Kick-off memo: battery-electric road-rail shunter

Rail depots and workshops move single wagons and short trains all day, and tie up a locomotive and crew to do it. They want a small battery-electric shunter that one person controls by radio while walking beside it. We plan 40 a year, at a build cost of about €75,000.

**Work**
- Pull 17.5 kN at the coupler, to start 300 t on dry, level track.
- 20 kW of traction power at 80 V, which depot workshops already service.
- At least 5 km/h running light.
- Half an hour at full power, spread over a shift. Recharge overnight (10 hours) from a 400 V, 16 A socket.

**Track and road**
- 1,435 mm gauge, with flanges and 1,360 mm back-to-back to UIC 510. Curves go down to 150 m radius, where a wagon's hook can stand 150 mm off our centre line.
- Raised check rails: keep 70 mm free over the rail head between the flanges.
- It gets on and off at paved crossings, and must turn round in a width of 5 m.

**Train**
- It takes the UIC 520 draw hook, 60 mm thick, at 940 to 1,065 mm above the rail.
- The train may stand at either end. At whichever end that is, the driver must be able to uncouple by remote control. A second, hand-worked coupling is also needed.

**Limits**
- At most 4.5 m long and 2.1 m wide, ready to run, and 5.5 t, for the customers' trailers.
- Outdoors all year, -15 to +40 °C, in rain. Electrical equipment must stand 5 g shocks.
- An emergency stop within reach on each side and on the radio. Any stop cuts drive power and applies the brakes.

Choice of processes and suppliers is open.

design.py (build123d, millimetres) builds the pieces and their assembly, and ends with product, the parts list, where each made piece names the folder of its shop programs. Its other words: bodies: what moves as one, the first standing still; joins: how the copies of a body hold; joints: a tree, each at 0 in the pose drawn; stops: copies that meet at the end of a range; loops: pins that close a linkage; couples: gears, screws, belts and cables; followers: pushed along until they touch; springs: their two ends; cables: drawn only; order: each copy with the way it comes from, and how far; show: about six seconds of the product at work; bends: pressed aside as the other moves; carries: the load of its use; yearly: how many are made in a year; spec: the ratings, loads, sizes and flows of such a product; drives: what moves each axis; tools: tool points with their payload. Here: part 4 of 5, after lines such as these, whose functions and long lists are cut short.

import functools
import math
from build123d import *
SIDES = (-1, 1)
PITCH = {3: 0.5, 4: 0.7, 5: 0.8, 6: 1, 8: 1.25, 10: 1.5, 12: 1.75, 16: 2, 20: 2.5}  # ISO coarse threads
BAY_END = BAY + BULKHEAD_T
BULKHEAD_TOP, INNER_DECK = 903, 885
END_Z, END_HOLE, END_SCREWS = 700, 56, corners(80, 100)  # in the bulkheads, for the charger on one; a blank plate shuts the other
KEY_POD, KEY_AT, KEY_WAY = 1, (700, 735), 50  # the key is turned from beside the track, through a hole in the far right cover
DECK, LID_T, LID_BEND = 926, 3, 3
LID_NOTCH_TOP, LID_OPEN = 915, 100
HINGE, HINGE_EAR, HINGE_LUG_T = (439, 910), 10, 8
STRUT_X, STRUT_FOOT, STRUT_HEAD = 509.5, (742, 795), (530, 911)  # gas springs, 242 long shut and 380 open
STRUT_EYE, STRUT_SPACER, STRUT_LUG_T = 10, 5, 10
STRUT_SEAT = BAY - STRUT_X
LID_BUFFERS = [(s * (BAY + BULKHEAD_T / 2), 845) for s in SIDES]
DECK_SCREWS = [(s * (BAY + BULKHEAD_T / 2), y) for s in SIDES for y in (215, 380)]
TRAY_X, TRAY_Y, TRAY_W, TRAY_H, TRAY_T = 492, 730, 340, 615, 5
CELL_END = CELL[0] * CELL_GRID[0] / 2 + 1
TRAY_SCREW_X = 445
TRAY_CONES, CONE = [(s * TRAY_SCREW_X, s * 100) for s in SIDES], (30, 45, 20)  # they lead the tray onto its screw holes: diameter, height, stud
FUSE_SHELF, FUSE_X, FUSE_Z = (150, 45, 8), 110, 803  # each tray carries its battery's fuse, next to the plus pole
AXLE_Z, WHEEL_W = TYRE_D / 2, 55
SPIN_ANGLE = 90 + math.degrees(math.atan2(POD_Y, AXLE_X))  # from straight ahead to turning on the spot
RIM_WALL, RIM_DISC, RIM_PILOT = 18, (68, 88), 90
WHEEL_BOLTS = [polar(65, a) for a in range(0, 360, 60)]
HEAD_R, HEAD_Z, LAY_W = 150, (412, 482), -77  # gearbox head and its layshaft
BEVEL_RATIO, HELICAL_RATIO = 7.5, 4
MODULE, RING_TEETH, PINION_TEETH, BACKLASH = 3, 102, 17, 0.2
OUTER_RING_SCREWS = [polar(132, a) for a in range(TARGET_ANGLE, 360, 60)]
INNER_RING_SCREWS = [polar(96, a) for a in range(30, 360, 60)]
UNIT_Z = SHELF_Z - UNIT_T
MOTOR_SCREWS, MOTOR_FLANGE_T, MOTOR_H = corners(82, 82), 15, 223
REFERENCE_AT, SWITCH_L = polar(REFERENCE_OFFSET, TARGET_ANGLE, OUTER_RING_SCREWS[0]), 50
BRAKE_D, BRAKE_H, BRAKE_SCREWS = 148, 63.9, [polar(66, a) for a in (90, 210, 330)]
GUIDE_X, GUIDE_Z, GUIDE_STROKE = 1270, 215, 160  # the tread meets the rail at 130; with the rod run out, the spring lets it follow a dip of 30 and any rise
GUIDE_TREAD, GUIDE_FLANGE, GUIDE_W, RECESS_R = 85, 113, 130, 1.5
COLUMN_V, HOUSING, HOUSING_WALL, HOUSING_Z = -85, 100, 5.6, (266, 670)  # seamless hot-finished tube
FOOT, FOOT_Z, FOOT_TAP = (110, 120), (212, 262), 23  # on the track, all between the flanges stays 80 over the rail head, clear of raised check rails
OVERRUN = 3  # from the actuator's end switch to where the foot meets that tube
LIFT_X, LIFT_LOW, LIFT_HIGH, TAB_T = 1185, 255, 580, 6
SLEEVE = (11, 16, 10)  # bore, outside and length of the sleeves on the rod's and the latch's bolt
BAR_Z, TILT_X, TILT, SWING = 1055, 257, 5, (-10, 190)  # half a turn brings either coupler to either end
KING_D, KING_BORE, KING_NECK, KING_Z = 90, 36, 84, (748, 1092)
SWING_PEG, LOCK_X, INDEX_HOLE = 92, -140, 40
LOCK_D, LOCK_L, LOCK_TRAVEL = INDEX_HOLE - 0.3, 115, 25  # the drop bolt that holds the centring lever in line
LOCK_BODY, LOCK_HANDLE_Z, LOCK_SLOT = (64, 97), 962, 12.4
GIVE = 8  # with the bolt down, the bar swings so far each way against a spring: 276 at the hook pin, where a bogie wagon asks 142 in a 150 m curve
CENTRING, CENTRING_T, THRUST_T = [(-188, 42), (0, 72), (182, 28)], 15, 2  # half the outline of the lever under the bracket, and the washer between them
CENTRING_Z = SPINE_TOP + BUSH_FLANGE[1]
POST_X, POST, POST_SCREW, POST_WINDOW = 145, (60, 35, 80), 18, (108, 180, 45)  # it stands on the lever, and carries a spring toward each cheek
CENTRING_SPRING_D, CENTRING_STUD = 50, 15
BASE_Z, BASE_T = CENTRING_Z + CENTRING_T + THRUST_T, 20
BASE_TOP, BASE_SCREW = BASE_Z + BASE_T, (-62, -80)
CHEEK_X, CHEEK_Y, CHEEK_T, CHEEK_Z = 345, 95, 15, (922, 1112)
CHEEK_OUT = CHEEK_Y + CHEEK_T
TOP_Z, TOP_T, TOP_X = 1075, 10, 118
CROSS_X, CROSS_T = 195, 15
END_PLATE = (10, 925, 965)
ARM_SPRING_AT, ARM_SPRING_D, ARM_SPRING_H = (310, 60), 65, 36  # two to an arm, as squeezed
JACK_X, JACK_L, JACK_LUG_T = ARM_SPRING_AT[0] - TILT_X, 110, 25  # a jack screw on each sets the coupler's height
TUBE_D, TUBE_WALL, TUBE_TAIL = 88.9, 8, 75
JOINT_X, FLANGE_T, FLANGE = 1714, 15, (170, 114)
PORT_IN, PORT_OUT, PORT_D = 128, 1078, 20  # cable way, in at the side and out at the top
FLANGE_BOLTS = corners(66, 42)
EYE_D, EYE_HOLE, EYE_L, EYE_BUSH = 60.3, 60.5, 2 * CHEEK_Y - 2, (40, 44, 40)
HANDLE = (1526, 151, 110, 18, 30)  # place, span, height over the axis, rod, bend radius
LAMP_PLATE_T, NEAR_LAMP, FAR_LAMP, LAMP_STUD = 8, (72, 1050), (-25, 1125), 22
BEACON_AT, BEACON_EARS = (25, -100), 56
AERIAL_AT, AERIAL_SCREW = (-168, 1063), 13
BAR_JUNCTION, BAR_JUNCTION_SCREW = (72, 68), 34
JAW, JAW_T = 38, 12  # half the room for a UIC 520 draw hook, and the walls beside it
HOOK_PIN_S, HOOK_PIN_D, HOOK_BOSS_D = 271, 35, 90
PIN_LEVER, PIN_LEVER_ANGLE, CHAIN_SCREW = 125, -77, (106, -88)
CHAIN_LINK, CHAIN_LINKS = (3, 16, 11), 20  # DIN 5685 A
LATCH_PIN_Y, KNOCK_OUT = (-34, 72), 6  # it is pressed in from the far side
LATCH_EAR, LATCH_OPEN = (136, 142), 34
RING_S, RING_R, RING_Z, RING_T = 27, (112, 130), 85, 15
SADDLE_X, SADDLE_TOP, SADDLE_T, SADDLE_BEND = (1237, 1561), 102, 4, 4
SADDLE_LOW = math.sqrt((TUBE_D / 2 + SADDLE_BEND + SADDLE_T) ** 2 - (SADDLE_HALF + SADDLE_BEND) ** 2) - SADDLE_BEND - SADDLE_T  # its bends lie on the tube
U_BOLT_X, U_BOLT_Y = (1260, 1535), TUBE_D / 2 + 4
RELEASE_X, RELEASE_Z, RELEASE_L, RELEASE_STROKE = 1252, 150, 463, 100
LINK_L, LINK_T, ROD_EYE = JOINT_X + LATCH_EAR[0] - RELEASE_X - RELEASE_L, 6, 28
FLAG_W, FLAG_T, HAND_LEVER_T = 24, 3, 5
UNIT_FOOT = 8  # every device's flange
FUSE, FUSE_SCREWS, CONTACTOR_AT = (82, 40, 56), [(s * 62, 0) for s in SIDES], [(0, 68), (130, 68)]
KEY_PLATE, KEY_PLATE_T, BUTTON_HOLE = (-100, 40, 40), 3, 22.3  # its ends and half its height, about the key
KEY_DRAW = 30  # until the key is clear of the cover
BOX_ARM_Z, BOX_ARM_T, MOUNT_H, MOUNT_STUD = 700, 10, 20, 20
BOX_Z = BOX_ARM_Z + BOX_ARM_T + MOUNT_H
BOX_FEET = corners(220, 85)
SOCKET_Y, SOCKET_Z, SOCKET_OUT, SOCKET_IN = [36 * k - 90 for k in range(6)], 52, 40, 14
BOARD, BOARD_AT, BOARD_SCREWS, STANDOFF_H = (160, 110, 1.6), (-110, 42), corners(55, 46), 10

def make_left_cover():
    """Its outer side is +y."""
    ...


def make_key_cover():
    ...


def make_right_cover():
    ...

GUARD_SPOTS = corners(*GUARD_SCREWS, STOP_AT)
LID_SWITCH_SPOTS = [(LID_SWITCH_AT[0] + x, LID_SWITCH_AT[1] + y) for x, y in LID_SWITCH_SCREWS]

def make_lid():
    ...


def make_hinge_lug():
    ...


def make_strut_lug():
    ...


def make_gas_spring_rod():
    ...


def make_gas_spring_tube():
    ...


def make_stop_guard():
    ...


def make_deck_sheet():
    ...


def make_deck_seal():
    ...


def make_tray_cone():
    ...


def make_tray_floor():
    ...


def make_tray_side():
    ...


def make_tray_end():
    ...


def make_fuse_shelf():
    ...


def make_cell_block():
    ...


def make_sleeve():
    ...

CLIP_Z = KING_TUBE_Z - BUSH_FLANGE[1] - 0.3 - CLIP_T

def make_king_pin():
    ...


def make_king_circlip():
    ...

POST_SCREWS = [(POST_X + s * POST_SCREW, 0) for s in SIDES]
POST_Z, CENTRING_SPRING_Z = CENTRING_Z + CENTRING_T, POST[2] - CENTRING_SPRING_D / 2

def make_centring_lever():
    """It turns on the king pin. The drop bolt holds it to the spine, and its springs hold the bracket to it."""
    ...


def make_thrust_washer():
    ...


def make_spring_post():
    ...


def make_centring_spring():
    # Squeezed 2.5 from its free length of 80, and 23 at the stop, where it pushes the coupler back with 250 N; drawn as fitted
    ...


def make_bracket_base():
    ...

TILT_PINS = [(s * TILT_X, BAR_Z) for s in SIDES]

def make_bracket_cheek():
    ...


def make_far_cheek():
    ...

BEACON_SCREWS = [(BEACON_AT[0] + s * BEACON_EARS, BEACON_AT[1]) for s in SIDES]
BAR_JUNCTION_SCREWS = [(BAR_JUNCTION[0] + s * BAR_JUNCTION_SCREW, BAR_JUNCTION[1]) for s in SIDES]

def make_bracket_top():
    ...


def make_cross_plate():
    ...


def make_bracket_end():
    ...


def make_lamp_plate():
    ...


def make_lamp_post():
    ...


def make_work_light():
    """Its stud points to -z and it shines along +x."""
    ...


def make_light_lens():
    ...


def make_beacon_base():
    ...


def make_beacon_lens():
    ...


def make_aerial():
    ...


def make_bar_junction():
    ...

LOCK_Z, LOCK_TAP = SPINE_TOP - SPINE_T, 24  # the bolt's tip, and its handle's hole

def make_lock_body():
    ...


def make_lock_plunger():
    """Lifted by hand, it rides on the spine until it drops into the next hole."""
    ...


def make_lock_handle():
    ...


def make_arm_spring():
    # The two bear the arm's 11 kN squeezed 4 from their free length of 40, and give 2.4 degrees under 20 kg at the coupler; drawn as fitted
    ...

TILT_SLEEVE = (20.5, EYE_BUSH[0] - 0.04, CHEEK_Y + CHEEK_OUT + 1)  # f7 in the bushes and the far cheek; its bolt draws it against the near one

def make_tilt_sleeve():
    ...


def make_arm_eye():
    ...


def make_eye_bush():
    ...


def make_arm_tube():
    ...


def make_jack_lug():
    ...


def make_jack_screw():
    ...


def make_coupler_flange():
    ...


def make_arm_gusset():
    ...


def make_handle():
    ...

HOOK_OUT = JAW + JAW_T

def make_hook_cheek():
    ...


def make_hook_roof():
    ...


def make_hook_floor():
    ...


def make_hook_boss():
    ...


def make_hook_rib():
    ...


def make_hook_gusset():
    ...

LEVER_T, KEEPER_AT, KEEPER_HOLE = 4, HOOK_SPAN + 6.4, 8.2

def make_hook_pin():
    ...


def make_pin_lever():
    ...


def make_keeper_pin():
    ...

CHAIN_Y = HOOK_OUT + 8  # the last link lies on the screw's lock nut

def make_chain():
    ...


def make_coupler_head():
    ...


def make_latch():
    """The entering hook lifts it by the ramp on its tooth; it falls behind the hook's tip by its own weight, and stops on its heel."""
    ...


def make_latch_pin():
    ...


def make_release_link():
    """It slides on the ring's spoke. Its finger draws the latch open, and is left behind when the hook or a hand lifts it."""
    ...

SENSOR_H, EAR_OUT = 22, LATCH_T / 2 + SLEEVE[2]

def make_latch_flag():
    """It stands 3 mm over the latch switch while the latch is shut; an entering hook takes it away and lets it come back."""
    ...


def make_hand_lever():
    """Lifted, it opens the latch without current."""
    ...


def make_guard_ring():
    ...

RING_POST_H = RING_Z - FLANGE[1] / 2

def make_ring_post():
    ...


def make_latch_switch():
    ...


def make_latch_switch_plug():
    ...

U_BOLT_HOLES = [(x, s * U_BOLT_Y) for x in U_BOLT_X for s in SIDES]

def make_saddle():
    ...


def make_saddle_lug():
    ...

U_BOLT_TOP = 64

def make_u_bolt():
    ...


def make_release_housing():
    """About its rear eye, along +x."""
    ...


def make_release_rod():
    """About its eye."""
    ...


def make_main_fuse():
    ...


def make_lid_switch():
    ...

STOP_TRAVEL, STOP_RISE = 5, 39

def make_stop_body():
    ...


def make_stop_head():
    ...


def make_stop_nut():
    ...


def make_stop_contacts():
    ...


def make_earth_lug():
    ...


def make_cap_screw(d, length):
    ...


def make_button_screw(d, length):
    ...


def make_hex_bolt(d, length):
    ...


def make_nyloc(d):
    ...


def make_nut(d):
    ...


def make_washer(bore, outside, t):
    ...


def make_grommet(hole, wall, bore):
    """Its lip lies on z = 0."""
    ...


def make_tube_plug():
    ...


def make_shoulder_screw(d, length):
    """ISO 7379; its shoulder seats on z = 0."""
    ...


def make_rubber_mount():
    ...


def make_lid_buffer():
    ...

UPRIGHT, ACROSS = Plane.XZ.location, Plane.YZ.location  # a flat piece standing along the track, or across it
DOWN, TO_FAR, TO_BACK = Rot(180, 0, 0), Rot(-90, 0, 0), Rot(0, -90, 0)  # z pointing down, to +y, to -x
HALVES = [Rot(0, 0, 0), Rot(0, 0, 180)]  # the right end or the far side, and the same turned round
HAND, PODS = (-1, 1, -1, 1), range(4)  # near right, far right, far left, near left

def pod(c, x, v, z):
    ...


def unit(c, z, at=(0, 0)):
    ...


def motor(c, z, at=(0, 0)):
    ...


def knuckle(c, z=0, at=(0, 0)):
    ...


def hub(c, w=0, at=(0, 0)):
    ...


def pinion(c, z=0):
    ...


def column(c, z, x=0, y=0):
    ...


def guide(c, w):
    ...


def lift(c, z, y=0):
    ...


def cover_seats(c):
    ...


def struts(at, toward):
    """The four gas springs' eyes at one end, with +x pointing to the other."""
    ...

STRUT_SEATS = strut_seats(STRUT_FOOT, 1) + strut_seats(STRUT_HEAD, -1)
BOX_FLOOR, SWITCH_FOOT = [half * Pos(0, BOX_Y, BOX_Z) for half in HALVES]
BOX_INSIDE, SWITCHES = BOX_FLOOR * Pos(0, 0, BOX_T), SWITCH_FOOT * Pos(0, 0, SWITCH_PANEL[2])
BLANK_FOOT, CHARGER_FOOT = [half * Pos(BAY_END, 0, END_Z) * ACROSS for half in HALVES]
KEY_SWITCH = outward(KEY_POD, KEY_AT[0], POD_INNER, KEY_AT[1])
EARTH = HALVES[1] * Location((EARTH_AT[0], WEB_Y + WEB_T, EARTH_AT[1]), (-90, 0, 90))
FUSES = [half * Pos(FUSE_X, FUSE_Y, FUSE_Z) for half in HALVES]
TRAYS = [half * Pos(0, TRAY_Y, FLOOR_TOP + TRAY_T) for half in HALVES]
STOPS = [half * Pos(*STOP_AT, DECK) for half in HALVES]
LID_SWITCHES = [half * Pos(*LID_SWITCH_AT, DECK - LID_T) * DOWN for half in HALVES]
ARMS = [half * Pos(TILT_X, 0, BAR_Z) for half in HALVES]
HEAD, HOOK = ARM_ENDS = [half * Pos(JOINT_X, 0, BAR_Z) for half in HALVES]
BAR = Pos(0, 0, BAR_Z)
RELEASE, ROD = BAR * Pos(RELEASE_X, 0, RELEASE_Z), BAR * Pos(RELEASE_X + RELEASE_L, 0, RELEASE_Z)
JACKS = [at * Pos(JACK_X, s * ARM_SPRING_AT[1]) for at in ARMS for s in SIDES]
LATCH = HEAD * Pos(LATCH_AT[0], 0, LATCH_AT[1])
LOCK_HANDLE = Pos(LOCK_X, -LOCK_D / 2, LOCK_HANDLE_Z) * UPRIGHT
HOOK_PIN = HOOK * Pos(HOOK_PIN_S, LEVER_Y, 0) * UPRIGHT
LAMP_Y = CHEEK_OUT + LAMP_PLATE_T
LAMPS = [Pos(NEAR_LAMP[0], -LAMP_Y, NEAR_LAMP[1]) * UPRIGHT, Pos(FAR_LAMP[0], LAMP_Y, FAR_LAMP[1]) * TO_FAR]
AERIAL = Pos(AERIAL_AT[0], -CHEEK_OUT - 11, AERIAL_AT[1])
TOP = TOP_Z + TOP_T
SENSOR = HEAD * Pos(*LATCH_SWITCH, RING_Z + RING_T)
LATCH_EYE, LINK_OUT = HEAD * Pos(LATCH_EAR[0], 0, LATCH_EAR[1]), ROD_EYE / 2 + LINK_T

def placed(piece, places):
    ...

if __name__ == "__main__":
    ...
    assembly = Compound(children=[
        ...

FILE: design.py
        *placed(make_cap_screw(8, 20), [foot * Pos(*at, t) for foot, t in ((BLANK_FOOT, KEY_PLATE_T), (CHARGER_FOOT, UNIT_FOOT)) for at in END_SCREWS]),  # End screw
        EARTH * make_earth_lug(),  # Earth lug-1
        EARTH * Pos(0, 0, 2) * make_cap_screw(6, 10),  # Earth screw-1
        *placed(make_rubber_mount(), [foot * Pos(*at, -MOUNT_H) for foot in (BOX_FLOOR, SWITCH_FOOT) for at in BOX_FEET]),  # Rubber mount
        *placed(make_nyloc(8), [top * Pos(*at) for top in (BOX_INSIDE, SWITCHES) for at in BOX_FEET]),  # Foot nut
        *placed(make_nyloc(8), [foot * Pos(*at, BOX_ARM_Z - BOX_Z) * DOWN for foot in (BOX_FLOOR, SWITCH_FOOT) for at in BOX_FEET]),  # Mount nut

        *placed(make_tray_floor(), [at * Pos(0, 0, -TRAY_T / 2) for at in TRAYS]),  # Tray floor
        *placed(make_tray_side(), [at * Pos(0, s * (TRAY_W - TRAY_T) / 2, (TRAY_H - TRAY_T) / 2) * UPRIGHT for at in TRAYS for s in SIDES]),  # Tray side
        *placed(make_tray_end(), [at * Pos(s * x, 0, (TRAY_H - TRAY_T) / 2) * ACROSS for at in TRAYS for x in (CELL_END + TRAY_T / 2, TRAY_X - TRAY_T / 2) for s in SIDES]),  # Tray end
        *placed(make_cell_block(), TRAYS),  # Cell block
        *placed(make_fuse_shelf(), [at * Pos(0, 0, -FUSE_SHELF[2] / 2) for at in FUSES]),  # Fuse shelf
        *placed(make_main_fuse(), FUSES),  # Main fuse
        *placed(make_cap_screw(6, 16), [at * Pos(*xy, UNIT_FOOT) for at in FUSES for xy in FUSE_SCREWS]),  # Fuse screw
        *placed(make_cap_screw(12, 25), [at * Pos(s * TRAY_SCREW_X, 0) for at in TRAYS for s in SIDES]),  # Tray screw
        *placed(make_tray_cone(), [at * Pos(*xy, -TRAY_T) for at in TRAYS for xy in TRAY_CONES]),  # Tray cone
        *placed(make_deck_sheet(), HALVES),  # Deck sheet
        *placed(make_deck_seal(), HALVES),  # Deck seal
        *placed(make_button_screw(6, 12), [half * Pos(*at, INNER_DECK + LID_T) for half in HALVES for at in DECK_SCREWS]),  # Deck screw
        *placed(make_right_cover(), [pod(c, 0, 0, 0) for c in PODS[::2]]),  # Right cover
        pod(KEY_POD, 0, 0, 0) * make_key_cover(),  # Key cover-1
        pod(KEY_POD + 2, 0, 0, 0) * make_left_cover(),  # Left cover-1
        *placed(make_washer(10.5, 30, 2.5), [at for c in PODS for at in cover_seats(c)]),  # Cover washer
        *placed(make_button_screw(10, 20), [at * Pos(0, 0, 2.5) for c in PODS for at in cover_seats(c)]),  # Cover screw
        *placed(make_lid(), HALVES),  # Lid
        *placed(make_hinge_lug(), [half * Pos(s * (BAY_END + 1 + HINGE_LUG_T / 2), *HINGE) * ACROSS for half in HALVES for s in SIDES]),  # Hinge lug
        *placed(make_shoulder_screw(10, 10), [half * Location((s * BAY_END, *HINGE), (0, s * 90, 0)) for half in HALVES for s in SIDES]),  # Hinge screw
        *placed(make_strut_lug(), [half * Pos(s * (STRUT_X - STRUT_SEAT - STRUT_LUG_T / 2), *STRUT_HEAD) * ACROSS for half in HALVES for s in SIDES]),  # Strut lug
        *placed(make_gas_spring_rod(), struts(STRUT_FOOT, STRUT_HEAD)),  # Gas spring rod
        *placed(make_gas_spring_tube(), struts(STRUT_HEAD, STRUT_FOOT)),  # Gas spring tube
        *placed(make_washer(8.4, 14, STRUT_SPACER), STRUT_SEATS),  # Strut spacer
        *placed(make_shoulder_screw(8, 16), STRUT_SEATS),  # Strut screw
        *placed(make_lid_buffer(), [half * Pos(*at, BULKHEAD_TOP) for half in HALVES for at in LID_BUFFERS]),  # Lid buffer
        *placed(make_button_screw(6, 8), [half * Pos(*at, DECK) for half in HALVES for at in LID_BUFFERS]),  # Buffer screw
        *placed(make_stop_body(), STOPS),  # Stop body
        *placed(make_stop_head(), STOPS),  # Stop head
        *placed(make_stop_nut(), [at * Pos(0, 0, 2 - LID_T) for at in STOPS]),  # Stop nut
        *placed(make_stop_contacts(), STOPS),  # Stop contacts
        *placed(make_stop_guard(), [at * Pos(0, 0, -LID_T) for at in STOPS]),  # Stop guard
        *placed(make_button_screw(5, 16), [half * Pos(*at, DECK) for half in HALVES for at in GUARD_SPOTS]),  # Guard screw
        *placed(make_nyloc(5), [half * Pos(*at, DECK - 2 * LID_T) * DOWN for half in HALVES for at in GUARD_SPOTS]),  # Guard nut
        *placed(make_lid_switch(), LID_SWITCHES),  # Lid switch
        *placed(make_button_screw(5, 20), [half * Pos(*at, DECK) for half in HALVES for at in LID_SWITCH_SPOTS]),  # Lid switch screw
        *placed(make_nyloc(5), [half * Pos(*at, DECK - LID_T - UNIT_FOOT) * DOWN for half in HALVES for at in LID_SWITCH_SPOTS]),  # Lid switch nut

        Pos(0, 0, 0) * make_king_pin(),  # King pin-1
        Pos(0, 0, CLIP_Z) * make_king_circlip(),  # King circlip-1
        Pos(0, 0, BASE_Z + BASE_T / 2) * make_bracket_base(),  # Bracket base-1
        Pos(0, CHEEK_T / 2 - CHEEK_OUT) * UPRIGHT * make_bracket_cheek(),  # Bracket cheek-1
        Pos(0, CHEEK_OUT - CHEEK_T / 2) * UPRIGHT * make_far_cheek(),  # Far cheek-1
        *placed(make_cross_plate(), [half * Pos(CROSS_X, 0) * ACROSS for half in HALVES]),  # Cross plate
        *placed(make_bracket_end(), [half * Pos(CHEEK_X + END_PLATE[0] / 2, 0, sum(END_PLATE[1:]) / 2) * ACROSS for half in HALVES]),  # Bracket end
        Pos(0, 0, TOP_Z + TOP_T / 2) * make_bracket_top(),  # Bracket top-1
        Pos(0, LAMP_PLATE_T / 2 - LAMP_Y) * UPRIGHT * make_lamp_plate(),  # Lamp plate-1
        LAMPS[1] * Pos(0, 0, -LAMP_PLATE_T / 2) * DOWN * make_lamp_post(),  # Lamp post-1
        Pos(*BASE_SCREW, BASE_TOP) * make_cap_screw(8, 16),  # Base screw-1
        Pos(0, 0, BASE_Z - THRUST_T / 2) * make_thrust_washer(),  # Thrust washer-1
        Pos(0, 0, CENTRING_Z + CENTRING_T / 2) * make_centring_lever(),  # Centring lever-1
        Pos(POST_X, 0, POST_Z) * make_spring_post(),  # Spring post-1
        *placed(make_cap_screw(10, 90), [Pos(*at, POST_Z + POST[2]) for at in POST_SCREWS]),  # Post screw
        *placed(make_centring_spring(), [Location((POST_X, s * POST[1] / 2, POST_Z + CENTRING_SPRING_Z), (-90 * s, 0, 0)) for s in SIDES]),  # Centring spring
        Pos(SWING_PEG, 0, CENTRING_Z) * DOWN * make_cap_screw(12, 16),  # Swing stop-1
        Pos(LOCK_X, 0, CENTRING_Z) * make_lock_body(),  # Lock body-1
        Pos(LOCK_X, 0, LOCK_Z) * make_lock_plunger(),  # Lock plunger-1
        LOCK_HANDLE * make_lock_handle(),  # Lock handle-1
        *placed(make_arm_spring(), [at * Pos(0, 0, BASE_TOP - BAR_Z) for at in JACKS]),  # Arm spring
        *placed(make_work_light(), LAMPS),  # Work light
        *placed(make_light_lens(), LAMPS),  # Light lens
        *placed(make_nyloc(10), [at * Pos(0, 0, -LAMP_PLATE_T) * DOWN for at in LAMPS]),  # Light nut
        *placed(make_grommet(KING_BORE, CROSS_T, KING_BORE - 6), [Pos(0, 0, KING_Z[0]) * DOWN, Pos(0, 0, KING_Z[1])]),  # Bar grommet
        Pos(*BEACON_AT, TOP) * make_beacon_base(),  # Beacon base-1
        Pos(*BEACON_AT, TOP) * make_beacon_lens(),  # Beacon lens-1
        Pos(*BAR_JUNCTION, TOP) * make_bar_junction(),  # Bar junction-1
        *placed(make_cap_screw(5, 16), [Pos(*at, TOP + UNIT_FOOT) for at in BEACON_SCREWS + BAR_JUNCTION_SCREWS]),  # Beacon screw
        AERIAL * make_aerial(),  # Aerial-1
        *placed(make_cap_screw(4, 25), [AERIAL * Pos(s * AERIAL_SCREW, -6) * UPRIGHT for s in SIDES]),  # Aerial screw

        *placed(make_arm_tube(), [ARMS[0], ARMS[1] * DOWN]),  # Arm tube
        *placed(make_tube_plug(), [at * Pos(-TUBE_TAIL, 0) * TO_BACK for at in ARMS]),  # Tube plug
        *placed(make_grommet(PORT_D, TUBE_WALL + 2, PORT_D - 4), [ARMS[0] * Pos(PORT_IN, TUBE_D / 2) * TO_FAR, ARMS[0] * Pos(PORT_OUT, 0, TUBE_D / 2)]),  # Arm grommet
        *placed(make_arm_eye(), [at * Pos(0, EYE_L / 2) * UPRIGHT for at in ARMS]),  # Arm eye
        *placed(make_eye_bush(), [at * half * Pos(0, EYE_L / 2) * UPRIGHT for at in ARMS for half in HALVES]),  # Eye bush
        *placed(make_jack_lug(), [at * side for at in ARMS for side in (DOWN, Pos())]),  # Jack lug
        *placed(make_jack_screw(), [at * Pos(0, 0, BASE_TOP + ARM_SPRING_H - BAR_Z) for at in JACKS]),  # Jack screw
        *placed(make_nut(12), [at * Pos(0, 0, JACK_LUG_T / 2) for at in JACKS]),  # Jack nut
        *placed(make_tilt_sleeve(), [Pos(x, -CHEEK_Y, z) * TO_FAR for x, z in TILT_PINS[::-1]]),  # Tilt sleeve
        *placed(make_hex_bolt(20, 260), [Pos(x, -CHEEK_OUT, z) * UPRIGHT for x, z in TILT_PINS[::-1]]),  # Tilt bolt
        *placed(make_washer(21, 60, 4), [Pos(x, TILT_SLEEVE[2] - CHEEK_Y, z) * TO_FAR for x, z in TILT_PINS[::-1]]),  # Tilt washer
        *placed(make_nyloc(20), [Pos(x, TILT_SLEEVE[2] - CHEEK_Y + 4, z) * TO_FAR for x, z in TILT_PINS[::-1]]),  # Tilt nut
        *placed(make_coupler_flange(), [*[at * Pos(-FLANGE_T / 2, 0) * ACROSS for at in ARM_ENDS], HOOK * Pos(FLANGE_T / 2, 0) * ACROSS]),  # Coupler flange
        *placed(make_arm_gusset(), [at * Location((-FLANGE_T, 0, 0), (a, 0, 0)) for at in ARM_ENDS for a in (0, 180)]),  # Arm gusset
        HALVES[1] * BAR * Pos(HANDLE[0], 0) * make_handle(),  # Handle-1

        *placed(make_hook_cheek(), [HOOK * Pos(0, s * (JAW + JAW_T / 2)) * UPRIGHT for s in SIDES]),  # Hook cheek
        HOOK * make_hook_roof(),  # Hook roof-1
        HOOK * make_hook_floor(),  # Hook floor-1
        *placed(make_hook_boss(), [HOOK * Pos(HOOK_PIN_S, s * (HOOK_OUT + JAW_T / 2)) * UPRIGHT for s in SIDES]),  # Hook boss
        *placed(make_hook_rib(), [HOOK, HOOK * DOWN]),  # Hook rib
        HOOK * UPRIGHT * make_hook_gusset(),  # Hook gusset-1
        *placed(make_hex_bolt(12, 45), [HOOK * Pos(FLANGE_T, *at) * ACROSS for at in FLANGE_BOLTS]),  # Hook bolt
        *placed(make_nyloc(12), [HOOK * Pos(-FLANGE_T, *at) * TO_BACK for at in FLANGE_BOLTS]),  # Hook nut
        HOOK_PIN * make_hook_pin(),  # Hook pin-1
        HOOK_PIN * Location((0, 0, -LEVER_T / 2), (0, 0, PIN_LEVER_ANGLE)) * make_pin_lever(),  # Pin lever-1

        HOOK_PIN * Pos(0, HOOK_PIN_D / 2, KEEPER_AT) * TO_FAR * make_keeper_pin(),  # Keeper pin-1
        HOOK * make_chain(),  # Chain-1
        HOOK * Pos(CHAIN_SCREW[0], CHAIN_Y + 1.5, CHAIN_SCREW[1]) * TO_FAR * make_button_screw(4, 20),  # Chain screw-1
        HOOK * Pos(CHAIN_SCREW[0], HOOK_OUT, CHAIN_SCREW[1]) * TO_FAR * make_nyloc(4),  # Chain nut-1

        HEAD * make_coupler_head(),  # Coupler head-1
        *placed(make_hex_bolt(12, 45), [HEAD * Pos(FLANGE_T, *at) * ACROSS for at in FLANGE_BOLTS]),  # Head bolt
        *placed(make_nyloc(12), [HEAD * Pos(-FLANGE_T, *at) * TO_BACK for at in FLANGE_BOLTS]),  # Head nut
        HEAD * UPRIGHT * make_latch(),  # Latch-1
        LATCH * Pos(0, LATCH_PIN_Y[1]) * UPRIGHT * make_latch_pin(),  # Latch pin-1
        HEAD * Pos(-FLANGE_T / 2, 0, RING_Z - RING_POST_H / 2) * ACROSS * make_ring_post(),  # Ring post-1
        HEAD * Pos(0, 0, RING_Z + RING_T / 2) * make_guard_ring(),  # Guard ring-1
        SENSOR * make_latch_switch(),  # Latch switch-1
        SENSOR * make_latch_switch_plug(),  # Latch switch cap-1
        BAR * make_saddle(),  # Saddle-1
        RELEASE * UPRIGHT * make_saddle_lug(),  # Saddle lug-1
        *placed(make_u_bolt(), [BAR * Pos(x, 0) for x in U_BOLT_X]),  # U bolt
        *placed(make_nyloc(8), [BAR * Pos(*at, SADDLE_LOW + SADDLE_T) for at in U_BOLT_HOLES]),  # U bolt nut
        RELEASE * make_release_housing(),  # Release housing-1
        ROD * make_release_rod(),  # Release rod-1
        *placed(make_release_link(), [ROD * Pos(0, s * (LINK_OUT - LINK_T / 2)) * UPRIGHT for s in SIDES]),  # Release link
        RELEASE * Pos(0, -ROD_EYE / 2) * UPRIGHT * make_hex_bolt(10, 45),  # Release bolt-1
        *placed(make_sleeve(), [LATCH_EYE * Pos(0, s * (EAR_OUT - SLEEVE[2] / 2)) * UPRIGHT for s in SIDES]),  # Link sleeve
        LATCH_EYE * make_latch_flag(),  # Latch flag-1
        LATCH_EYE * make_hand_lever(),  # Hand lever-1
        ROD * Pos(0, -LINK_OUT) * UPRIGHT * make_hex_bolt(10, 55),  # Link bolt-1
        LATCH_EYE * Pos(0, -EAR_OUT - HAND_LEVER_T) * UPRIGHT * make_hex_bolt(10, 70),  # Latch bolt-1
        *placed(make_nyloc(10), [at * Pos(0, y) * TO_FAR for at, y in ((RELEASE, ROD_EYE / 2), (ROD, LINK_OUT), (LATCH_EYE, EAR_OUT + FLAG_T))]),  # Release nut
    ])


# The product: pieces, joins, motion, cables and order

S355, S235 = "structural steel S355", "mild steel S235"
ORANGE, YELLOW, ANTHRACITE, BLACK, ZINC = "#f9a000 paint", "#f7c010 paint", "#2b2e33 paint", "black paint", "zinc steel"
X, Y, Z, BACK, NEAR, BELOW = [1, 0, 0], [0, 1, 0], [0, 0, 1], [-1, 0, 0], [0, -1, 0], [0, 0, -1]


def made(material, finish, *names):
    return {name: {"folder": name.lower().replace(" ", "_"), "material": material, "finish": finish} for name in names}


def bought(name, material, finish, grams, threads=()):
    return {"bought": name, "material": material, "finish": finish, "grams": grams, **({"threads": list(threads)} if threads else {})}


def thread(male, d, start, end, pitch=None):
    return {"male": male, "d": d, "pitch": pitch or PITCH[d], "from": list(start), "to": list(end)}


def tapped(d, points, top, depth):
    return [thread(False, d, (*at, top), (*at, top - depth)) for at in points]


def standard(size, *names):
    return {name: {"bought": size, "finish": ZINC} for name in names}


GEARBOX = "wheel gearbox 30:1, helical and spiral bevel stage, 1500 N m, oil filled, with a centring spigot and a crowned input sleeve that takes 0.2 offset"
MOTOR = "induction traction motor 5 kW for 80 V, 32 N m at 1500 rpm, with sensor bearing and thermistor"
BRAKE = "spring-applied brake 32 N m, 24 V, bore 25, 148 x 63.9, flange, with two emergency release screws"
SLEWING_RING = "four-point slewing bearing 100 x 312 x 40, sealed, outer gear 102 teeth module 3"
STEERING_MOTOR = "servomotor 0.4 kW for 80 V, 2.5 N m at 1500 rpm, with planetary reducer 50:1, holding brake and absolute encoder"
# Raised, a guide's spring and weight pull 3.6 kN, and 4.5 kN with a friction of 0.4 on its strips.
LIFT = "electric linear actuator 24 V, 6000 N, 5 mm/s, stroke 160, self-locking, with end switches and a socket for a hand crank"
RELEASE_ACTUATOR = "electric linear actuator 24 V, 1500 N, 10 mm/s, stroke 100, self-locking, with end switches, IP66"
PROXIMITY = bought("inductive proximity switch M12 x 1, 24 V, range 2 mm", "brass", "nickel", 30, [thread(True, 12, (0, 0, 0), (0, 0, SWITCH_L - 8), 1)])
SWITCH_NUT = bought("thin lock nut M12 x 1, 17 across flats, brass", "brass", "nickel", 4.5, [thread(False, 12, (0, 0, 0), (0, 0, 4), 1)])
GUIDE_BEARING = "deep groove ball bearing 6208-2RS C3, 40 x 80 x 18"
STOP_BUTTON = "emergency stop button 22 mm, 40 mm head, twist release, 2 NC in sealed blocks, IP67"
WORK_LIGHT, BEACON = "LED work light 24 V 20 W, IP67, stud M10", "LED flashing beacon 24 V 6 W, amber, IP67"
LATCH_SWITCH_UNIT = "inductive latch switch 24 V, range 6 mm, IP67, stud M6"
GAS_SPRING = "gas spring with eyes 8/18, stroke 150, length 385, 200 N"
KEY_UNIT = "panel key switch 22 mm, off, on and sprung reset, 2 NO, IP67"

PIECES = {
    **made(S355, ORANGE, "Floor", "Bulkhead", "Spine web", "Spine top", "King shelf", "King tube", "Box arm", "Brace", "Lashing lug"),
    **made(S355, ORANGE, "Pod side", "Pod shelf", "Nose wall", "King pin", "Bracket base", "Bracket cheek", "Cross plate", "Bracket end"),
    **made(S355, ORANGE, "Far cheek", "Bracket top", "Lamp plate", "Lamp post", "Lock body", "Centring lever", "Spring post"),
    **made(S235, ORANGE, "Lid", "Hinge lug", "Strut lug", "Stop guard", "Deck sheet", "Gutter", "Plug plate", "Plug stay", "Key plate", "Blank plate", "Tie beam"),
    **made(S235, ANTHRACITE, "Ballast", "Tray floor", "Tray side", "Tray end", "Fuse shelf"),
    **made("HDPE", "#2b2e33 plastic", "Left cover", "Right cover", "Key cover"),
    **made("acetal (POM)", "black plastic", "Thrust washer"),
    **made("phosphor bronze", "bronze", "King bush"),
    **made(S355, BLACK, "Unit plate", "Guide housing", "Guide cap", "Guide web", "Guide mount", "Beam ear", "Upper tab", "Cage tube", "Cage floor"),
    **made(S355, ZINC, "Carrier", "Carrier foot", "Lower tab", "Guide target", "Sweeper arm", "Hook pin", "Pin lever", "Axle end plate", "Pinion end plate", "Draw rod", "Wheel cap"),
    **made(S235, ZINC, "Sweeper pad", "Sweeper angle", "Sweeper block", "Sweeper clamp", "Latch flag"),
    **made("alloy steel 42CrMo4", "steel", "Pinion"),
    **made("alloy steel 42CrMo4", ZINC, "Lock plunger"),
    **made("stainless steel 420", "stainless steel", "Tilt sleeve", "Latch pin"),
    **made("wear steel 450 HB", YELLOW, "Latch"),
    **dict.fromkeys(("Link sleeve", "Lift sleeve"), made("stainless steel 304", "stainless steel", "Link sleeve")["Link sleeve"]),
    **made("steel C45", "steel", "Guide axle", "Bearing spacer"),
    **made("steel C45", ZINC, "Guide wheel"),
    **made("ductile iron", BLACK, "Rim"),
    **made("ductile iron", YELLOW, "Coupler head"),
    **made("phenolic laminate", "brown plastic", "Wear strip"),
    **made("spring steel", "blackened steel", "Guide spring"),
    **made("rubber NBR", "#5d7482 rubber", "Sweeper blade"),
    **made("aluminium 6061-T6", "aluminium", "Drive panel", "Switch panel"),
    **made(S235, "light grey paint", "Box tray", "Box end", "Box rim", "Box lid"),
    **made("foam", "black rubber", "Box gasket"),
    **made("FR4", "green", "Stop board"),
    **made(S355, YELLOW, "Arm tube", "Arm eye", "Jack lug", "Coupler flange", "Arm gusset", "Hook cheek", "Hook boss"),
    **made(S355, YELLOW, "Hook rib", "Hook gusset", "Ring post", "Guard ring", "Release link"),
    **made(S235, YELLOW, "Handle", "Hook roof", "Hook floor", "Saddle", "Saddle lug", "Hand lever"),
    "Gearbox housing": bought(GEARBOX, "cast iron", BLACK, 38000, tapped(12, OUTER_RING_SCREWS, HEAD_Z[1], 23)),
    "Gearbox input": bought(GEARBOX, "steel", "steel", 660),
    "Gearbox layshaft": bought(GEARBOX, "steel", "steel", 3500),
    "Gearbox output": bought(GEARBOX, "steel", "steel", 10500, tapped(16, WHEEL_BOLTS, RIM_DISC[0], 22)),
    "Wheel bearing": bought(GEARBOX, "steel", "steel", 560),
    "Wheel seal": bought(GEARBOX, "rubber NBR", "black rubber", 20),
    "Tyre": bought("press-on band 406 x 140 x 285.75, polyurethane 92 Shore A on a steel ring", "polyurethane", "#7a3424 plastic", 15500),
    "Slewing gear ring": bought(SLEWING_RING, "steel", "steel", 8000),
    "Slewing inner ring": bought(SLEWING_RING, "steel", "steel", 9000, tapped(12, INNER_RING_SCREWS, 0, 26)),
    "Steering motor": bought(STEERING_MOTOR, "aluminium", BLACK, 6200),
    "Steering encoder": bought(STEERING_MOTOR, "aluminium", "aluminium", 300),
    "Steering shaft": bought(STEERING_MOTOR, "steel", "steel", 980, [thread(False, 8, (0, 0, 0.5), (0, 0, 20))]),
    "Pinion key": bought("parallel key DIN6885 A 8 x 7 x 50, steel C45", "steel", "steel", 21),
    "Traction stator": bought(MOTOR, "steel", BLACK, 26000, tapped(6, BRAKE_SCREWS, MOTOR_H, 22)),
    "Traction rotor": bought(MOTOR, "steel", "steel", 11500),
    "Motor bearing": bought(MOTOR, "steel", "steel", 200),
    "Encoder bearing": bought(MOTOR, "steel", "steel", 240),
    "Brake body": bought(BRAKE, "steel", "blackened steel", 3971),
    "Brake plate": bought(BRAKE, "steel", "steel", 957),
    "Brake disc": bought(BRAKE, "steel", "steel", 415),
    "Reference switch": PROXIMITY,
    "Guide switch": PROXIMITY,
    "Reference switch nut": SWITCH_NUT,
    "Guide switch nut": SWITCH_NUT,
    "Target spacer": bought("round spacer M12 x 4, bore 13, outside 19, steel", "mild steel", ZINC, 5),
    "Junction box": bought("sensor and actuator box 24 V, M23 trunk socket 16 A, one L-coded M12 socket 16 A and four M12 sockets 4 A, IP67", "PA6", "grey plastic", 220),
    "Lift housing": bought(LIFT, "aluminium", "aluminium", 891),
    "Lift motor": bought(LIFT, "steel", "blackened steel", 525),
    "Lift rod": bought(LIFT, "stainless steel", "stainless steel", 564),
    "Guide bearing inner": bought(GUIDE_BEARING, "steel", "steel", 190),
    "Guide bearing outer": bought(GUIDE_BEARING, "steel", "steel", 180),
    "Cover washer": bought("large or penny washer ISO7093 M10, 30 x 2.5, zinc steel", "mild steel", ZINC, 12),
    "Cell block": bought("lead-acid traction battery 40 V 345 Ah, 20 cells 3 PzS 345", "PP", "grey plastic", 392000),
    "Inverter": bought("traction inverter 80 V, 100 A, 200 A peak, CAN, IP65", "aluminium", "black plastic", 3000),
    "Steering drive": bought("servo drive 80 V, 10 A, 25 A peak, CAN, IP65", "aluminium", "blue plastic", 650),
    "Busbar": bought("two-pole covered busbar 400 A with eight fused outlets", "PA6", "red plastic", 900),
    "Battery plug": bought("battery plug and socket DIN 43589, 80 V 320 A, for 95 mm2, with long bow handle", "PA6", "black plastic", 1550),
    "Main fuse": bought("fuse 315 A 80 V in a covered holder", "PA6", "grey plastic", 300),
    "Fuse box": bought("covered fuse box 80 V, with fuses of 5 A and 80 A", "PA6", "grey plastic", 250),
    "Contactor": bought("sealed main contactor 80 V 400 A, with mirror contact, coil 24 V 15 W with suppressor", "PA6", "black plastic", 1100),
    "Precharge resistor": bought("aluminium-clad resistor 6.8 ohm 100 W", "aluminium", "aluminium", 120),
    "Converter": bought("DC/DC converter 80 V to 24 V, 40 A, isolated, current limited, with remote enable, IP67", "aluminium", "aluminium", 1100),
    "Control converter": bought("DC/DC converter 80 V to 24 V, 8 A, isolated, current limited, with remote enable, IP67", "aluminium", "aluminium", 350),
    "Safety relay": bought("safety relay 24 V, two channels with cross-fault check, monitored reset, 3 force-guided NO contacts 6 A, PL e", "PA6", "yellow plastic", 250),
    "Controller": bought("vehicle controller 24 V, two CAN buses, 32 inputs, 20 protected outputs on a supply of their own", "aluminium", "black plastic", 750),
    "Receiver": bought("radio control receiver 24 V, CAN, with two-channel stop output and start contact, sold as a set with its paired hand transmitter", "PC", "yellow plastic", 300),
    "Charger": bought("on-board charger 400 V to 80 V 60 A, IP65, runs only on a repeated CAN release, with IEC 60309 inlet 16 A, drive interlock and wake output", "aluminium", "aluminium", 14000),
    "Box socket": bought("circular panel socket M20 x 1.5 with keyed plug, up to 19 poles or 40 A, IP67", "brass", "nickel", 90, [thread(True, 20, (0, 0, 0), (0, 0, -SOCKET_IN), 1.5)]),
    "Standoff": bought("male-female hexagon standoff M3 x 10 + 6, 5.5 across flats, brass", "brass", "brass", 2.2, [thread(True, 3, (0, 0, -0.75), (0, 0, -6)), *tapped(3, [(0, 0)], STANDOFF_H, 6)]),
    "Key head": bought(KEY_UNIT, "PA6", "black plastic", 12, [thread(True, 22, (0, 0, -2), (0, 0, -16), 1.5)]),
    "Key nut": bought(KEY_UNIT, "PA6", "grey plastic", 2.5, [thread(False, 22, (0, 0, -2), (0, 0, -7), 1.5)]),
    "Key lock": bought(KEY_UNIT, "zinc alloy", "chrome", 14),
    "Key": bought(KEY_UNIT, "brass", "nickel", 10),
    "Key contacts": bought(KEY_UNIT, "PA6", "grey plastic", 20),
    "Earth lug": bought("bare ring terminal 16 mm2, M6", "copper, tinned", "tin", 4.9),
    "Rubber mount": bought("rubber buffer mount 30 x 20 M8, two studs 20 mm", "rubber", "black rubber", 50, [thread(True, 8, (0, 0, z), (0, 0, z + way * MOUNT_STUD)) for z, way in ((0, -1), (MOUNT_H, 1))]),
    "Tray cone": bought("tapered locating pin 30 x 45, stud M12, hardened steel", "steel", "blackened steel", 150, [thread(True, 12, (0, 0, 0), (0, 0, -CONE[2]))]),
    "Deck seal": bought("self-adhesive EPDM foam strip 10 x 3, 1080 long", "EPDM foam", "black rubber", 5),
    "Gas spring rod": bought(GAS_SPRING, "steel C35", "chrome", 95),
    "Gas spring tube": bought(GAS_SPRING, S235, BLACK, 133),
    "Strut screw": bought("shoulder screw 8 x 16, M6, ISO 7379, 12.9", "steel", "blackened steel", 13.5, [thread(True, 6, (0, 0, 0), (0, 0, -11))]),
    "Strut spacer": bought("round spacer M8 x 5, bore 8.4, outside 14, nylon", "PA6", "black plastic", 0.6),
    "Lid buffer": bought("rubber buffer mount 20 x 20 M6, two tapped holes", "rubber", "black rubber", 16, tapped(6, [(0, 0)], 20, 6)),
    "Hinge screw": bought("shoulder screw 10 x 10, M8, ISO 7379, 12.9", "steel", "blackened steel", 20, [thread(True, 8, (0, 0, 0), (0, 0, -13))]),
    "Stop body": bought(STOP_BUTTON, "PA6", "yellow plastic", 14, [thread(True, 22, (0, 0, -0.5), (0, 0, -13), 1.5)]),
    "Stop head": bought(STOP_BUTTON, "PA6", "red plastic", 14),
    "Stop nut": bought(STOP_BUTTON, "PA6", "grey plastic", 4, [thread(False, 22, (0, 0, -2), (0, 0, -8), 1.5)]),
    "Stop contacts": bought(STOP_BUTTON, "PA6", "grey plastic", 28),
    "Lid switch": bought("tilt switch 24 V, closed only when tilted 60 degrees or more, encapsulated, IP67", "PA6", "black plastic", 60),
    "King circlip": {**bought("shaft circlip DIN 471 90 x 3, groove 86.5 x 3.15", "spring steel", "blackened steel", 44), "flexible": True},
    "Lock handle": bought("lever handle 80 long, shank 12, stud M10, with plastic grip", "steel", "black plastic", 70, [thread(True, 10, (0, 0, 0), (0, 0, -14))]),
    "Arm spring": bought("polyurethane spring 63 x 40, 90 Shore A, 1400 N/mm, stud M12", "rubber", "black rubber", 190, [thread(True, 12, (0, 0, 0), (0, 0, -17))]),
    "Centring spring": bought("polyurethane spring 50 x 80, 80 Shore A, 150 N/mm, stud M10", "rubber", "black rubber", 210, [thread(True, 10, (0, 0, 0), (0, 0, -CENTRING_STUD))]),
    "Jack screw": bought("steel swivel foot M12 x 110 with hexagon socket, base 60, 30 kN", "steel", ZINC, 290, [thread(True, 12, (0, 0, 18), (0, 0, JACK_L))]),
    "Tilt washer": bought("large washer ISO7093 M20, 60 x 4, zinc steel", "mild steel", ZINC, 78),
    "Work light": bought(WORK_LIGHT, "aluminium", "dark grey paint", 700, [thread(True, 10, (0, 0, 0), (0, 0, -LAMP_STUD))]),
    "Light lens": bought(WORK_LIGHT, "PC", "clear", 35),
    "Beacon base": bought(BEACON, "PC", "black plastic", 190),
    "Beacon lens": bought(BEACON, "PC", "#f0600c plastic", 110),
    "Bar junction": bought("junction box, 6 outlets, 24 V 12 A, IP67", "PA6", "grey plastic", 130),
    "Aerial": bought("whip aerial 433 MHz on a mounting block", "PA6", "black plastic", 80),
    "Loom grommet": bought("push-in rubber grommet for a 70 hole, bore 64", "rubber", "black rubber", 20),
    "Bar grommet": bought("push-in rubber grommet for a 36 hole, bore 30", "rubber", "black rubber", 7),
    "Arm grommet": bought("push-in rubber grommet for a 20 hole, bore 16", "rubber", "black rubber", 2),
    "Tube plug": bought("ribbed end plug for tube 88.9 x 8", "HDPE", "black plastic", 35),
    "Eye bush": bought("wrapped composite bush 40 x 44 x 40", "steel", "steel", 79),
    "Keeper pin": bought("sprung-ball keeper pin 8 x 35.5 with ring, stainless", "stainless steel", "stainless steel", 28),
    "Chain": bought(f"link chain DIN5685-A 3 x 16, {CHAIN_LINKS} links, 55 kg, zinc-plated", "mild steel", ZINC, 52),
    "Latch switch": bought(LATCH_SWITCH_UNIT, "stainless steel", "stainless steel", 70, [thread(True, 6, (0, 0, 0), (0, 0, -12))]),
    "Latch switch cap": bought(LATCH_SWITCH_UNIT, "PA6", "#e8491c plastic", 12),
    "U bolt": bought("U-bolt M8 for 88.9 tube, zinc steel", "mild steel", ZINC, 110, [thread(True, 8, (0, s * U_BOLT_Y, U_BOLT_TOP), (0, s * U_BOLT_Y, 20)) for s in SIDES]),
    "Release housing": bought(RELEASE_ACTUATOR, "aluminium", "#d5d8dc plastic", 1500),
    "Release rod": bought(RELEASE_ACTUATOR, "stainless steel", "stainless steel", 300),
    # Screws are of class 8.8; those in tapped holes are set with medium thread locker.
    **standard("ISO4762 M3x6", "Board screw"),
    **standard("ISO4762 M4x10", "Box lid screw"),
    **standard("ISO4762 M4x12", "Controller screw"),
    **standard("ISO4762 M4x25", "Aerial screw"),
    **standard("ISO4762 M5x16", "Beacon screw"),
    **standard("ISO4762 M5x20", "Junction screw"),
    **standard("ISO4762 M6x10", "Earth screw"),
    **standard("ISO4762 M6x16", "Device screw", "Converter screw", "Switchgear screw", "Fuse screw"),
    **standard("ISO4762 M6x60", "Plug screw"),
    **standard("ISO4762 M6x80", "Brake screw"),
    **standard("ISO4762 M8x16", "Base screw"),
    **standard("ISO4762 M8x20", "Pinion screw", "End screw"),
    **standard("ISO4762 M8x25", "Panel screw"),
    **standard("ISO4762 M8x30", "Steering motor screw"),
    **standard("ISO4762 M10x25", "Pad screw"),
    **standard("ISO4762 M10x40", "Lift bolt"),
    **standard("ISO4762 M10x60", "Rod bolt"),
    **standard("ISO4762 M10x90", "Post screw"),
    **standard("ISO4762 M12x16", "Swing stop"),
    **standard("ISO4762 M12x25", "Tray screw", "Tang screw"),
    **standard("ISO4762 M12x30", "Inner ring screw"),
    **standard("ISO4762 M12x35", "Motor screw"),
    **standard("ISO4762 M12x40", "Gear ring screw", "Beam screw"),
    **standard("ISO4762 M12x45", "Unit screw"),
    **standard("ISO4762 M20x70", "Ballast screw"),
    **standard("ISO4017 M8x50", "Sweeper adjuster"),
    **standard("ISO4017 M8x65", "Sweeper bolt"),
    **standard("ISO4017 M10x45", "Release bolt"),
    **standard("ISO4017 M10x55", "Link bolt"),
    **standard("ISO4017 M10x70", "Latch bolt"),
    **standard("ISO4017 M12x45", "Hook bolt", "Head bolt"),
    **standard("ISO4017 M16x35", "Axle bolt", "Guide bolt"),
    **standard("ISO4017 M16x40", "Wheel bolt"),
    **standard("ISO4017 M20x260", "Tilt bolt"),
    **standard("ISO7380 M4x20", "Chain screw"),
    **standard("ISO7380 M5x16", "Guard screw"),
    **standard("ISO7380 M5x20", "Lid switch screw"),
    **standard("ISO7380 M6x8", "Buffer screw"),
    **standard("ISO7380 M6x12", "Deck screw"),
    **standard("ISO7380 M10x20", "Cover screw"),
    **standard("ISO4026 M8x6", "Cap plug"),
    **standard("ISO4032 M12", "Jack nut"),
    **standard("ISO10511 M4", "Chain nut"),
    **standard("ISO7040 M5", "Guard nut", "Lid switch nut"),
    **standard("ISO7040 M8", "Sweeper nut", "Mount nut", "Foot nut", "U bolt nut"),
    **standard("ISO7040 M10", "Lift nut", "Light nut", "Release nut"),
    **standard("ISO7040 M12", "Hook nut", "Head nut", "Cage nut"),
    **standard("ISO7040 M20", "Tilt nut"),
    **standard("ISO2338 10x40", "Unit dowel"),
}


def of(k, *pieces):
    """The copies in corner or half k (from 0); a piece that has several there is given as (name, count)."""
    counted = [piece if isinstance(piece, tuple) else (piece, 1) for piece in pieces]
    return [f"{name}-{k * count + n + 1}" for name, count in counted for n in range(count)]


def spot(place, *xyz):
    return [round(v, 2) + 0 for v in (place * Pos(*xyz) if xyz else place).position]


def aim(place, way=Z):
    return [round(v, 5) + 0 for v in (place * Pos(*way)).position - place.position]


def joined(kind, these, those):
    return [[a, b, kind] for a in these for b in those]


def welded(k, piece, *others):
    """MAG fillet welds."""
    return joined("weld", of(k, piece), of(k, *others))


BODIES, JOINS, JOINTS, STOPS_AT, LOOPS, COUPLES, FOLLOWERS, SPRINGS, DRIVES = {"frame": []}, [], [], [], [], [], [], [], []


def link(body, copies, kind, on, place, way=Z, **more):
    """A body with the joint that carries it, both under one name."""
    BODIES[body] = copies
    JOINTS.append({"name": body, "type": kind, "on": on, "moves": body, "at": spot(place), "axis": aim(place, way), **more})


def stop(joint, at, *between):
    STOPS_AT.append({"joint": joint, "at": at, "between": list(between)})


JOINS += welded(0, "Floor", ("Bulkhead", 2), ("Spine web", 2), ("Brace", 4), ("Lashing lug", 4))
JOINS += welded(0, ("Spine web", 2), ("Bulkhead", 2), "Spine top", "King shelf") + welded(0, "Spine top", ("Bulkhead", 2), "King tube")
JOINS += welded(0, "King shelf", "King tube") + joined("press", of(0, ("King bush", 2)), ["King tube-1"])
JOINS += welded(0, ("Gutter", 2), ("Bulkhead", 2)) + [["Key plate-1", f"Pod side-{2 * KEY_POD + 2}", "weld"]]
JOINS += welded(0, "Box tray", ("Box end", 2), "Box rim") + welded(0, "Box rim", ("Box end", 2)) + [["Box gasket-1", "Box rim-1", "glue"]]

for c in PODS:
    n = c + 1
    link(f"steer {n}", of(c, "Gearbox housing", ("Wheel bearing", 2), "Wheel seal", "Slewing gear ring", ("Gear ring screw", 6), "Target spacer"), "hinge", "frame", unit(c, UNIT_Z), [0, 0, HAND[c]], range=[round(a - SPIN_ANGLE, 1) for a in (-90, 135)])
    link(f"wheel {n}", of(c, "Gearbox output", "Rim", "Tyre", ("Wheel bolt", 6)), "hinge", f"steer {n}", hub(c, WHEEL_W))
    link(f"layshaft {n}", of(c, "Gearbox layshaft"), "hinge", f"steer {n}", knuckle(c, HEAD_Z[0], (0, LAY_W)))
    link(f"rotor {n}", of(c, "Traction rotor", "Gearbox input", "Brake disc"), "hinge", "frame", motor(c, 0))
    link(f"pinion {n}", of(c, "Steering shaft", "Pinion key", "Pinion", "Pinion end plate", "Pinion screw"), "hinge", "frame", pinion(c), [0, 0, HAND[c]])
    link(f"lift {n}", of(c, "Lift rod", "Rod bolt", ("Lift sleeve", 2)) + of(2 * c + 1, "Lift nut"), "slide", "frame", lift(c, LIFT_LOW), BELOW, range=[0, GUIDE_STROKE])
    link(f"carrier {n}", of(
        c, "Carrier", "Carrier foot", ("Lower tab", 2), "Guide target", ("Wear strip", 4), "Draw rod", "Cage nut", "Guide axle", ("Tang screw", 2),
        ("Guide bearing inner", 2), "Bearing spacer", "Axle end plate", "Axle bolt", "Sweeper pad", "Sweeper arm", "Sweeper angle", ("Pad screw", 2), "Sweeper block", "Sweeper blade",
        "Sweeper clamp", ("Sweeper bolt", 2), ("Sweeper nut", 2), "Sweeper adjuster"),
        "slide", "frame", column(c, FOOT_Z[1]), BELOW, range=[-OVERRUN, GUIDE_STROKE])  # on the track the flange passes below the rail head
    FOLLOWERS.append({"joint": f"carrier {n}", "between": of(2 * c, "Lower tab", "Lift sleeve"), "toward": 1})
    link(f"guide wheel {n}", of(c, "Guide wheel", ("Guide bearing outer", 2), "Wheel cap", "Cap plug"), "hinge", f"carrier {n}", guide(c, GUIDE_W / 2))
    for at in (0, GUIDE_STROKE):
        stop(f"lift {n}", at, *of(c, "Lift rod", "Lift housing"))
    stop(f"carrier {n}", -OVERRUN, *of(c, "Carrier foot", "Cage tube"))
    stop(f"carrier {n}", GUIDE_STROKE, *of(c, "Cage nut", "Cage floor"))
    # The motor stands still while the gearbox is steered, so steering also turns the wheel by a thirtieth of its angle
    COUPLES += [
        {"follows": f"layshaft {n}", "drive": f"wheel {n}", "ratio": BEVEL_RATIO, "between": of(c, "Gearbox layshaft", "Gearbox output"), "unit": True},
        {"follows": f"rotor {n}", "drive": f"layshaft {n}", "ratio": -HELICAL_RATIO, "between": of(c, "Gearbox input", "Gearbox layshaft"), "unit": True},
        {"follows": f"pinion {n}", "drive": f"steer {n}", "ratio": -RING_TEETH / PINION_TEETH, "between": of(c, "Pinion", "Slewing gear ring")},
    ]
    SPRINGS.append({"copy": f"Guide spring-{n}", "from": ["frame", spot(column(c, HOUSING_Z[1]))], "to": [f"carrier {n}", spot(column(c, FOOT_Z[1]))]})
    DRIVES += [  # a wheel gives its rated torque up to 300 degrees a second, and 5 kW from there to its top speed
        {"joint": f"wheel {n}", "by": of(c, "Traction stator", "Traction rotor"), "rated": 890, "peak": 1500, "speed": 470, "brake": True, "with": f"steer {n}"},
        {"joint": f"steer {n}", "by": of(c, "Steering motor", "Steering shaft"), "rated": 500, "peak": 1000, "speed": 30, "brake": True},
        {"joint": f"lift {n}", "by": of(c, "Lift housing", "Lift rod"), "rated": 6000, "peak": 6000, "speed": 5},
    ]
    JOINS += joined("weld", of(c // 2, "Bulkhead"), of(c, "Brace", "Lashing lug", ("Pod side", 2), "Pod shelf"))
    JOINS += welded(c, ("Pod side", 2), "Pod shelf", "Nose wall") + welded(c, "Pod shelf", "Nose wall")
    JOINS += welded(c, "Guide housing", "Guide cap", ("Guide web", 2), "Beam ear", "Upper tab") + welded(c, "Guide mount", ("Guide web", 2))
    JOINS += welded(c, "Cage tube", "Guide cap", "Cage floor")
    JOINS += welded(c, "Carrier foot", "Carrier", ("Lower tab", 2), "Draw rod") + welded(c, "Carrier", "Guide target") + welded(c, "Sweeper arm", "Sweeper pad", "Sweeper angle")
    JOINS += joined("glue", of(c, ("Wear strip", 4)), of(c, "Carrier")) + joined("press", of(c, "Loom grommet"), of(c // 2, "Bulkhead"))
    JOINS += joined("press", of(c, "Tyre"), of(c, "Rim"))  # the band's bore is 285.75 as sold, 0.33 tight; drawn stretched
    JOINS += joined("press", of(c, ("Unit dowel", 2)), of(c, "Unit plate"))  # m6 in H7, drawn to one size
    JOINS += joined("press", of(c, ("Guide bearing outer", 2), "Wheel cap"), of(c, "Guide wheel"))

CHEEKS = ["Bracket cheek", "Far cheek"]
link("swing", of(
    0, "King pin", "King circlip", "Bracket base", *CHEEKS, ("Cross plate", 2), ("Bracket end", 2), "Bracket top", "Lamp plate", "Lamp post",
    "Base screw", "Thrust washer", ("Arm spring", 4), ("Work light", 2), ("Light lens", 2), ("Light nut", 2), ("Bar grommet", 2), "Beacon base", "Beacon lens", "Bar junction",
    ("Beacon screw", 4), "Aerial", ("Aerial screw", 2), ("Tilt sleeve", 2), ("Tilt bolt", 2), ("Tilt washer", 2), ("Tilt nut", 2)),
    "hinge", "frame", Pos(0, 0, BASE_Z), range=list(SWING), after={"lock": LOCK_TRAVEL}, holds_by=["Lock plunger-1", "Spine top-1"])
# In a curve the bolt holds the lever still, and the bar gives: swing and centring then turn by the same angle, against each other.
link("centring", of(0, "Centring lever", "Swing stop", "Lock body", "Spring post", ("Post screw", 2), ("Centring spring", 2)),
     "hinge", "swing", Pos(0, 0, POST_Z), range=[-GIVE, GIVE], after={"lock": LOCK_TRAVEL}, holds_by=["Centring spring-1", "Bracket cheek-1"])
link("lock", of(0, "Lock plunger", "Lock handle"), "slide", "centring", Pos(LOCK_X, 0, LOCK_HANDLE_Z), range=[0, LOCK_TRAVEL], holds_by="hand")
for swing, give, lock in zip(SWING, (-GIVE, GIVE), (0, LOCK_TRAVEL)):
    stop("swing", swing, "Swing stop-1", "Spine top-1")
    stop("centring", give, "Lock body-1", "Bracket base-1")
    stop("lock", lock, "Lock handle-1", "Lock body-1")
JOINS += welded(0, "Bracket base", "King pin", *CHEEKS, ("Cross plate", 2), ("Bracket end", 2)) + welded(0, "Centring lever", "Lock body")
JOINS += joined("weld", of(0, *CHEEKS), of(0, ("Cross plate", 2), ("Bracket end", 2), "Bracket top")) + welded(0, "Bracket top", "King pin")
JOINS += welded(0, "Lamp plate", *CHEEKS[:1]) + welded(0, "Lamp post", *CHEEKS[1:]) + [["King circlip-1", "King pin-1", "snap"]]
JOINS += joined("press", of(0, ("Bar grommet", 2)), ["King pin-1"])
link("key", ["Key lock-1"], "hinge", "frame", KEY_SWITCH, range=[-90, 0], holds_by=["Key lock-1", "Key head-1"])
link("key out", ["Key-1"], "slide", "key", KEY_SWITCH, range=[0, KEY_DRAW], loose=True)  # the driver takes it with him; the tumblers are left off

ARM_FITTINGS = [
    of(0, "Coupler head", ("Head bolt", 4), ("Head nut", 4), "Latch pin", "Ring post", "Guard ring", "Latch switch", "Latch switch cap", "Saddle", "Saddle lug", ("U bolt", 2), ("U bolt nut", 4), ("Arm grommet", 2))
    + of(0, "Release housing", "Release bolt", "Release nut"),
    of(0, "Handle", ("Hook cheek", 2), "Hook roof", "Hook floor", ("Hook boss", 2), ("Hook rib", 2), "Hook gusset", ("Hook bolt", 4), ("Hook nut", 4), "Hook pin", "Pin lever", "Keeper pin", "Chain", "Chain screw", "Chain nut") + ["Coupler flange-3"],
]
for k, (tilt, lid) in enumerate((("right tilt", "far lid"), ("left tilt", "near lid"))):
    arm = of(k, "Arm tube", "Tube plug", "Arm eye", ("Eye bush", 2), ("Jack lug", 2), ("Jack screw", 2), ("Jack nut", 2), "Coupler flange", ("Arm gusset", 2))
    link(tilt, arm + ARM_FITTINGS[k], "hinge", "swing", ARMS[k], NEAR, range=[-TILT, TILT], holds_by=of(2 * k, "Arm spring", "Jack screw"))
    for s in SIDES:
        stop(tilt, s * TILT, *of(k, "Arm tube", "Cross plate"))
    on_lid = of(k, "Lid", ("Hinge lug", 2), ("Strut lug", 2), ("Lid buffer", 2), ("Buffer screw", 2), "Stop body", "Stop nut", "Stop contacts", "Stop guard", ("Guard screw", 4), ("Guard nut", 4), "Lid switch", ("Lid switch screw", 2), ("Lid switch nut", 2))
    # Its gas springs bear it from 30 degrees up; shut, it lies on its buffers with 20 N m to spare.
    link(lid, on_lid + of(k + 2, ("Strut screw", 2), ("Strut spacer", 2)), "hinge", "frame", HALVES[k] * Pos(0, *HINGE), X, range=[0, LID_OPEN], holds_by=of(2 * k, "Gas spring rod", "Gas spring tube"))
    for n in (2 * k, 2 * k + 1):
        foot, head = struts(STRUT_FOOT, STRUT_HEAD)[n], struts(STRUT_HEAD, STRUT_FOOT)[n]
        link(f"strut {n + 1}", of(n, "Gas spring rod"), "hinge", "frame", foot, range=[-9, 0])
        link(f"strut tube {n + 1}", of(n, "Gas spring tube"), "slide", f"strut {n + 1}", head, BACK, range=[0, 143])
        LOOPS.append({"between": [f"strut tube {n + 1}", lid], "at": spot(head), "axis": X})
    link(f"stop {k + 1}", of(k, "Stop head"), "slide", lid, STOPS[k], BELOW, range=[0, STOP_TRAVEL], holds_by=of(k, "Stop head", "Stop body"))
    stop(lid, 0, f"Lid buffer-{2 * k + 1}", f"Bulkhead-{2 - k}")
    stop(lid, LID_OPEN, f"Lid-{k + 1}", "Bulkhead-1")
    JOINS += welded(k, "Arm tube", "Arm eye", "Coupler flange", ("Arm gusset", 2)) + welded(k, "Coupler flange", ("Arm gusset", 2))
    JOINS += welded(k, ("Jack lug", 2), "Arm tube", "Arm eye") + welded(k, "Gutter", "Plug plate") + joined("glue", of(k, "Deck seal"), of(k, "Deck sheet"))
    JOINS += joined("press", of(k, ("Eye bush", 2)), of(k, "Arm eye"))  # 0.05 tight in an H7 bore as sold; drawn as pressed
    JOINS += joined("rests", of(k, "Cell block"), of(k, "Tray floor"))
    JOINS += joined("press", of(k, "Tube plug"), of(k, "Arm tube")) + joined("press", of(k, "Arm grommet"), ["Arm tube-1"])
    JOINS += welded(k, ("Tray end", 4), "Tray floor", ("Tray side", 2)) + welded(k, "Tray floor", ("Tray side", 2))
    JOINS += welded(k, "Plug stay", "Plug plate", "Spine web") + [[f"Fuse shelf-{k + 1}", f"Tray side-{2 * k + 1}", "weld"]]
    JOINS += welded(k, "Lid", ("Hinge lug", 2), ("Strut lug", 2)) + welded(k, "Spine web", ("Box arm", 2))
    JOINS += welded(k, "Hook cheek", "Hook boss") + [[f"Hook cheek-{k + 1}", f"Hook rib-{2 - k}", "weld"]]

JOINS += joined("weld", ["Coupler flange-3"], of(0, ("Hook cheek", 2), "Hook roof", "Hook floor", ("Hook rib", 2), "Hook gusset"))
JOINS += welded(0, ("Hook cheek", 2), "Hook roof", "Hook floor") + welded(0, "Hook floor", "Hook gusset") + welded(0, "Hook pin", "Pin lever")
JOINS += welded(0, "Ring post", "Coupler flange", "Guard ring") + welded(0, "Saddle", "Saddle lug")
JOINS += [["Handle-1", "Arm tube-2", "weld"], ["Latch pin-1", "Coupler head-1", "press"]]
# To couple, a hand pulls the keeper and draws the hook pin 150 out on its chain; here all three stand fast on the left arm
JOINS += [["Chain-1", "Pin lever-1", "linked"], ["Keeper pin-1", "Hook pin-1", "snap"]]
link("release", [*of(0, "Release rod", ("Release link", 2), "Link bolt"), "Release nut-2"], "slide", "right tilt", ROD, BACK, range=[0, RELEASE_STROKE])
link("latch", [*of(0, "Latch", "Latch bolt", ("Link sleeve", 2), "Latch flag", "Hand lever"), "Release nut-3"], "hinge", "right tilt", LATCH, NEAR, range=[0, LATCH_OPEN])
FOLLOWERS.append({"joint": "latch", "between": ["Link sleeve-1", "Release link-1"], "toward": -1})
for at in (0, LATCH_OPEN):
    stop("latch", at, "Latch-1", "Coupler head-1")
for at in (0, RELEASE_STROKE):
    stop("release", at, "Release rod-1", "Release housing-1")
DRIVES.append({"joint": "release", "by": ["Release housing-1", "Release rod-1"], "rated": 1500, "peak": 1500, "speed": 10})
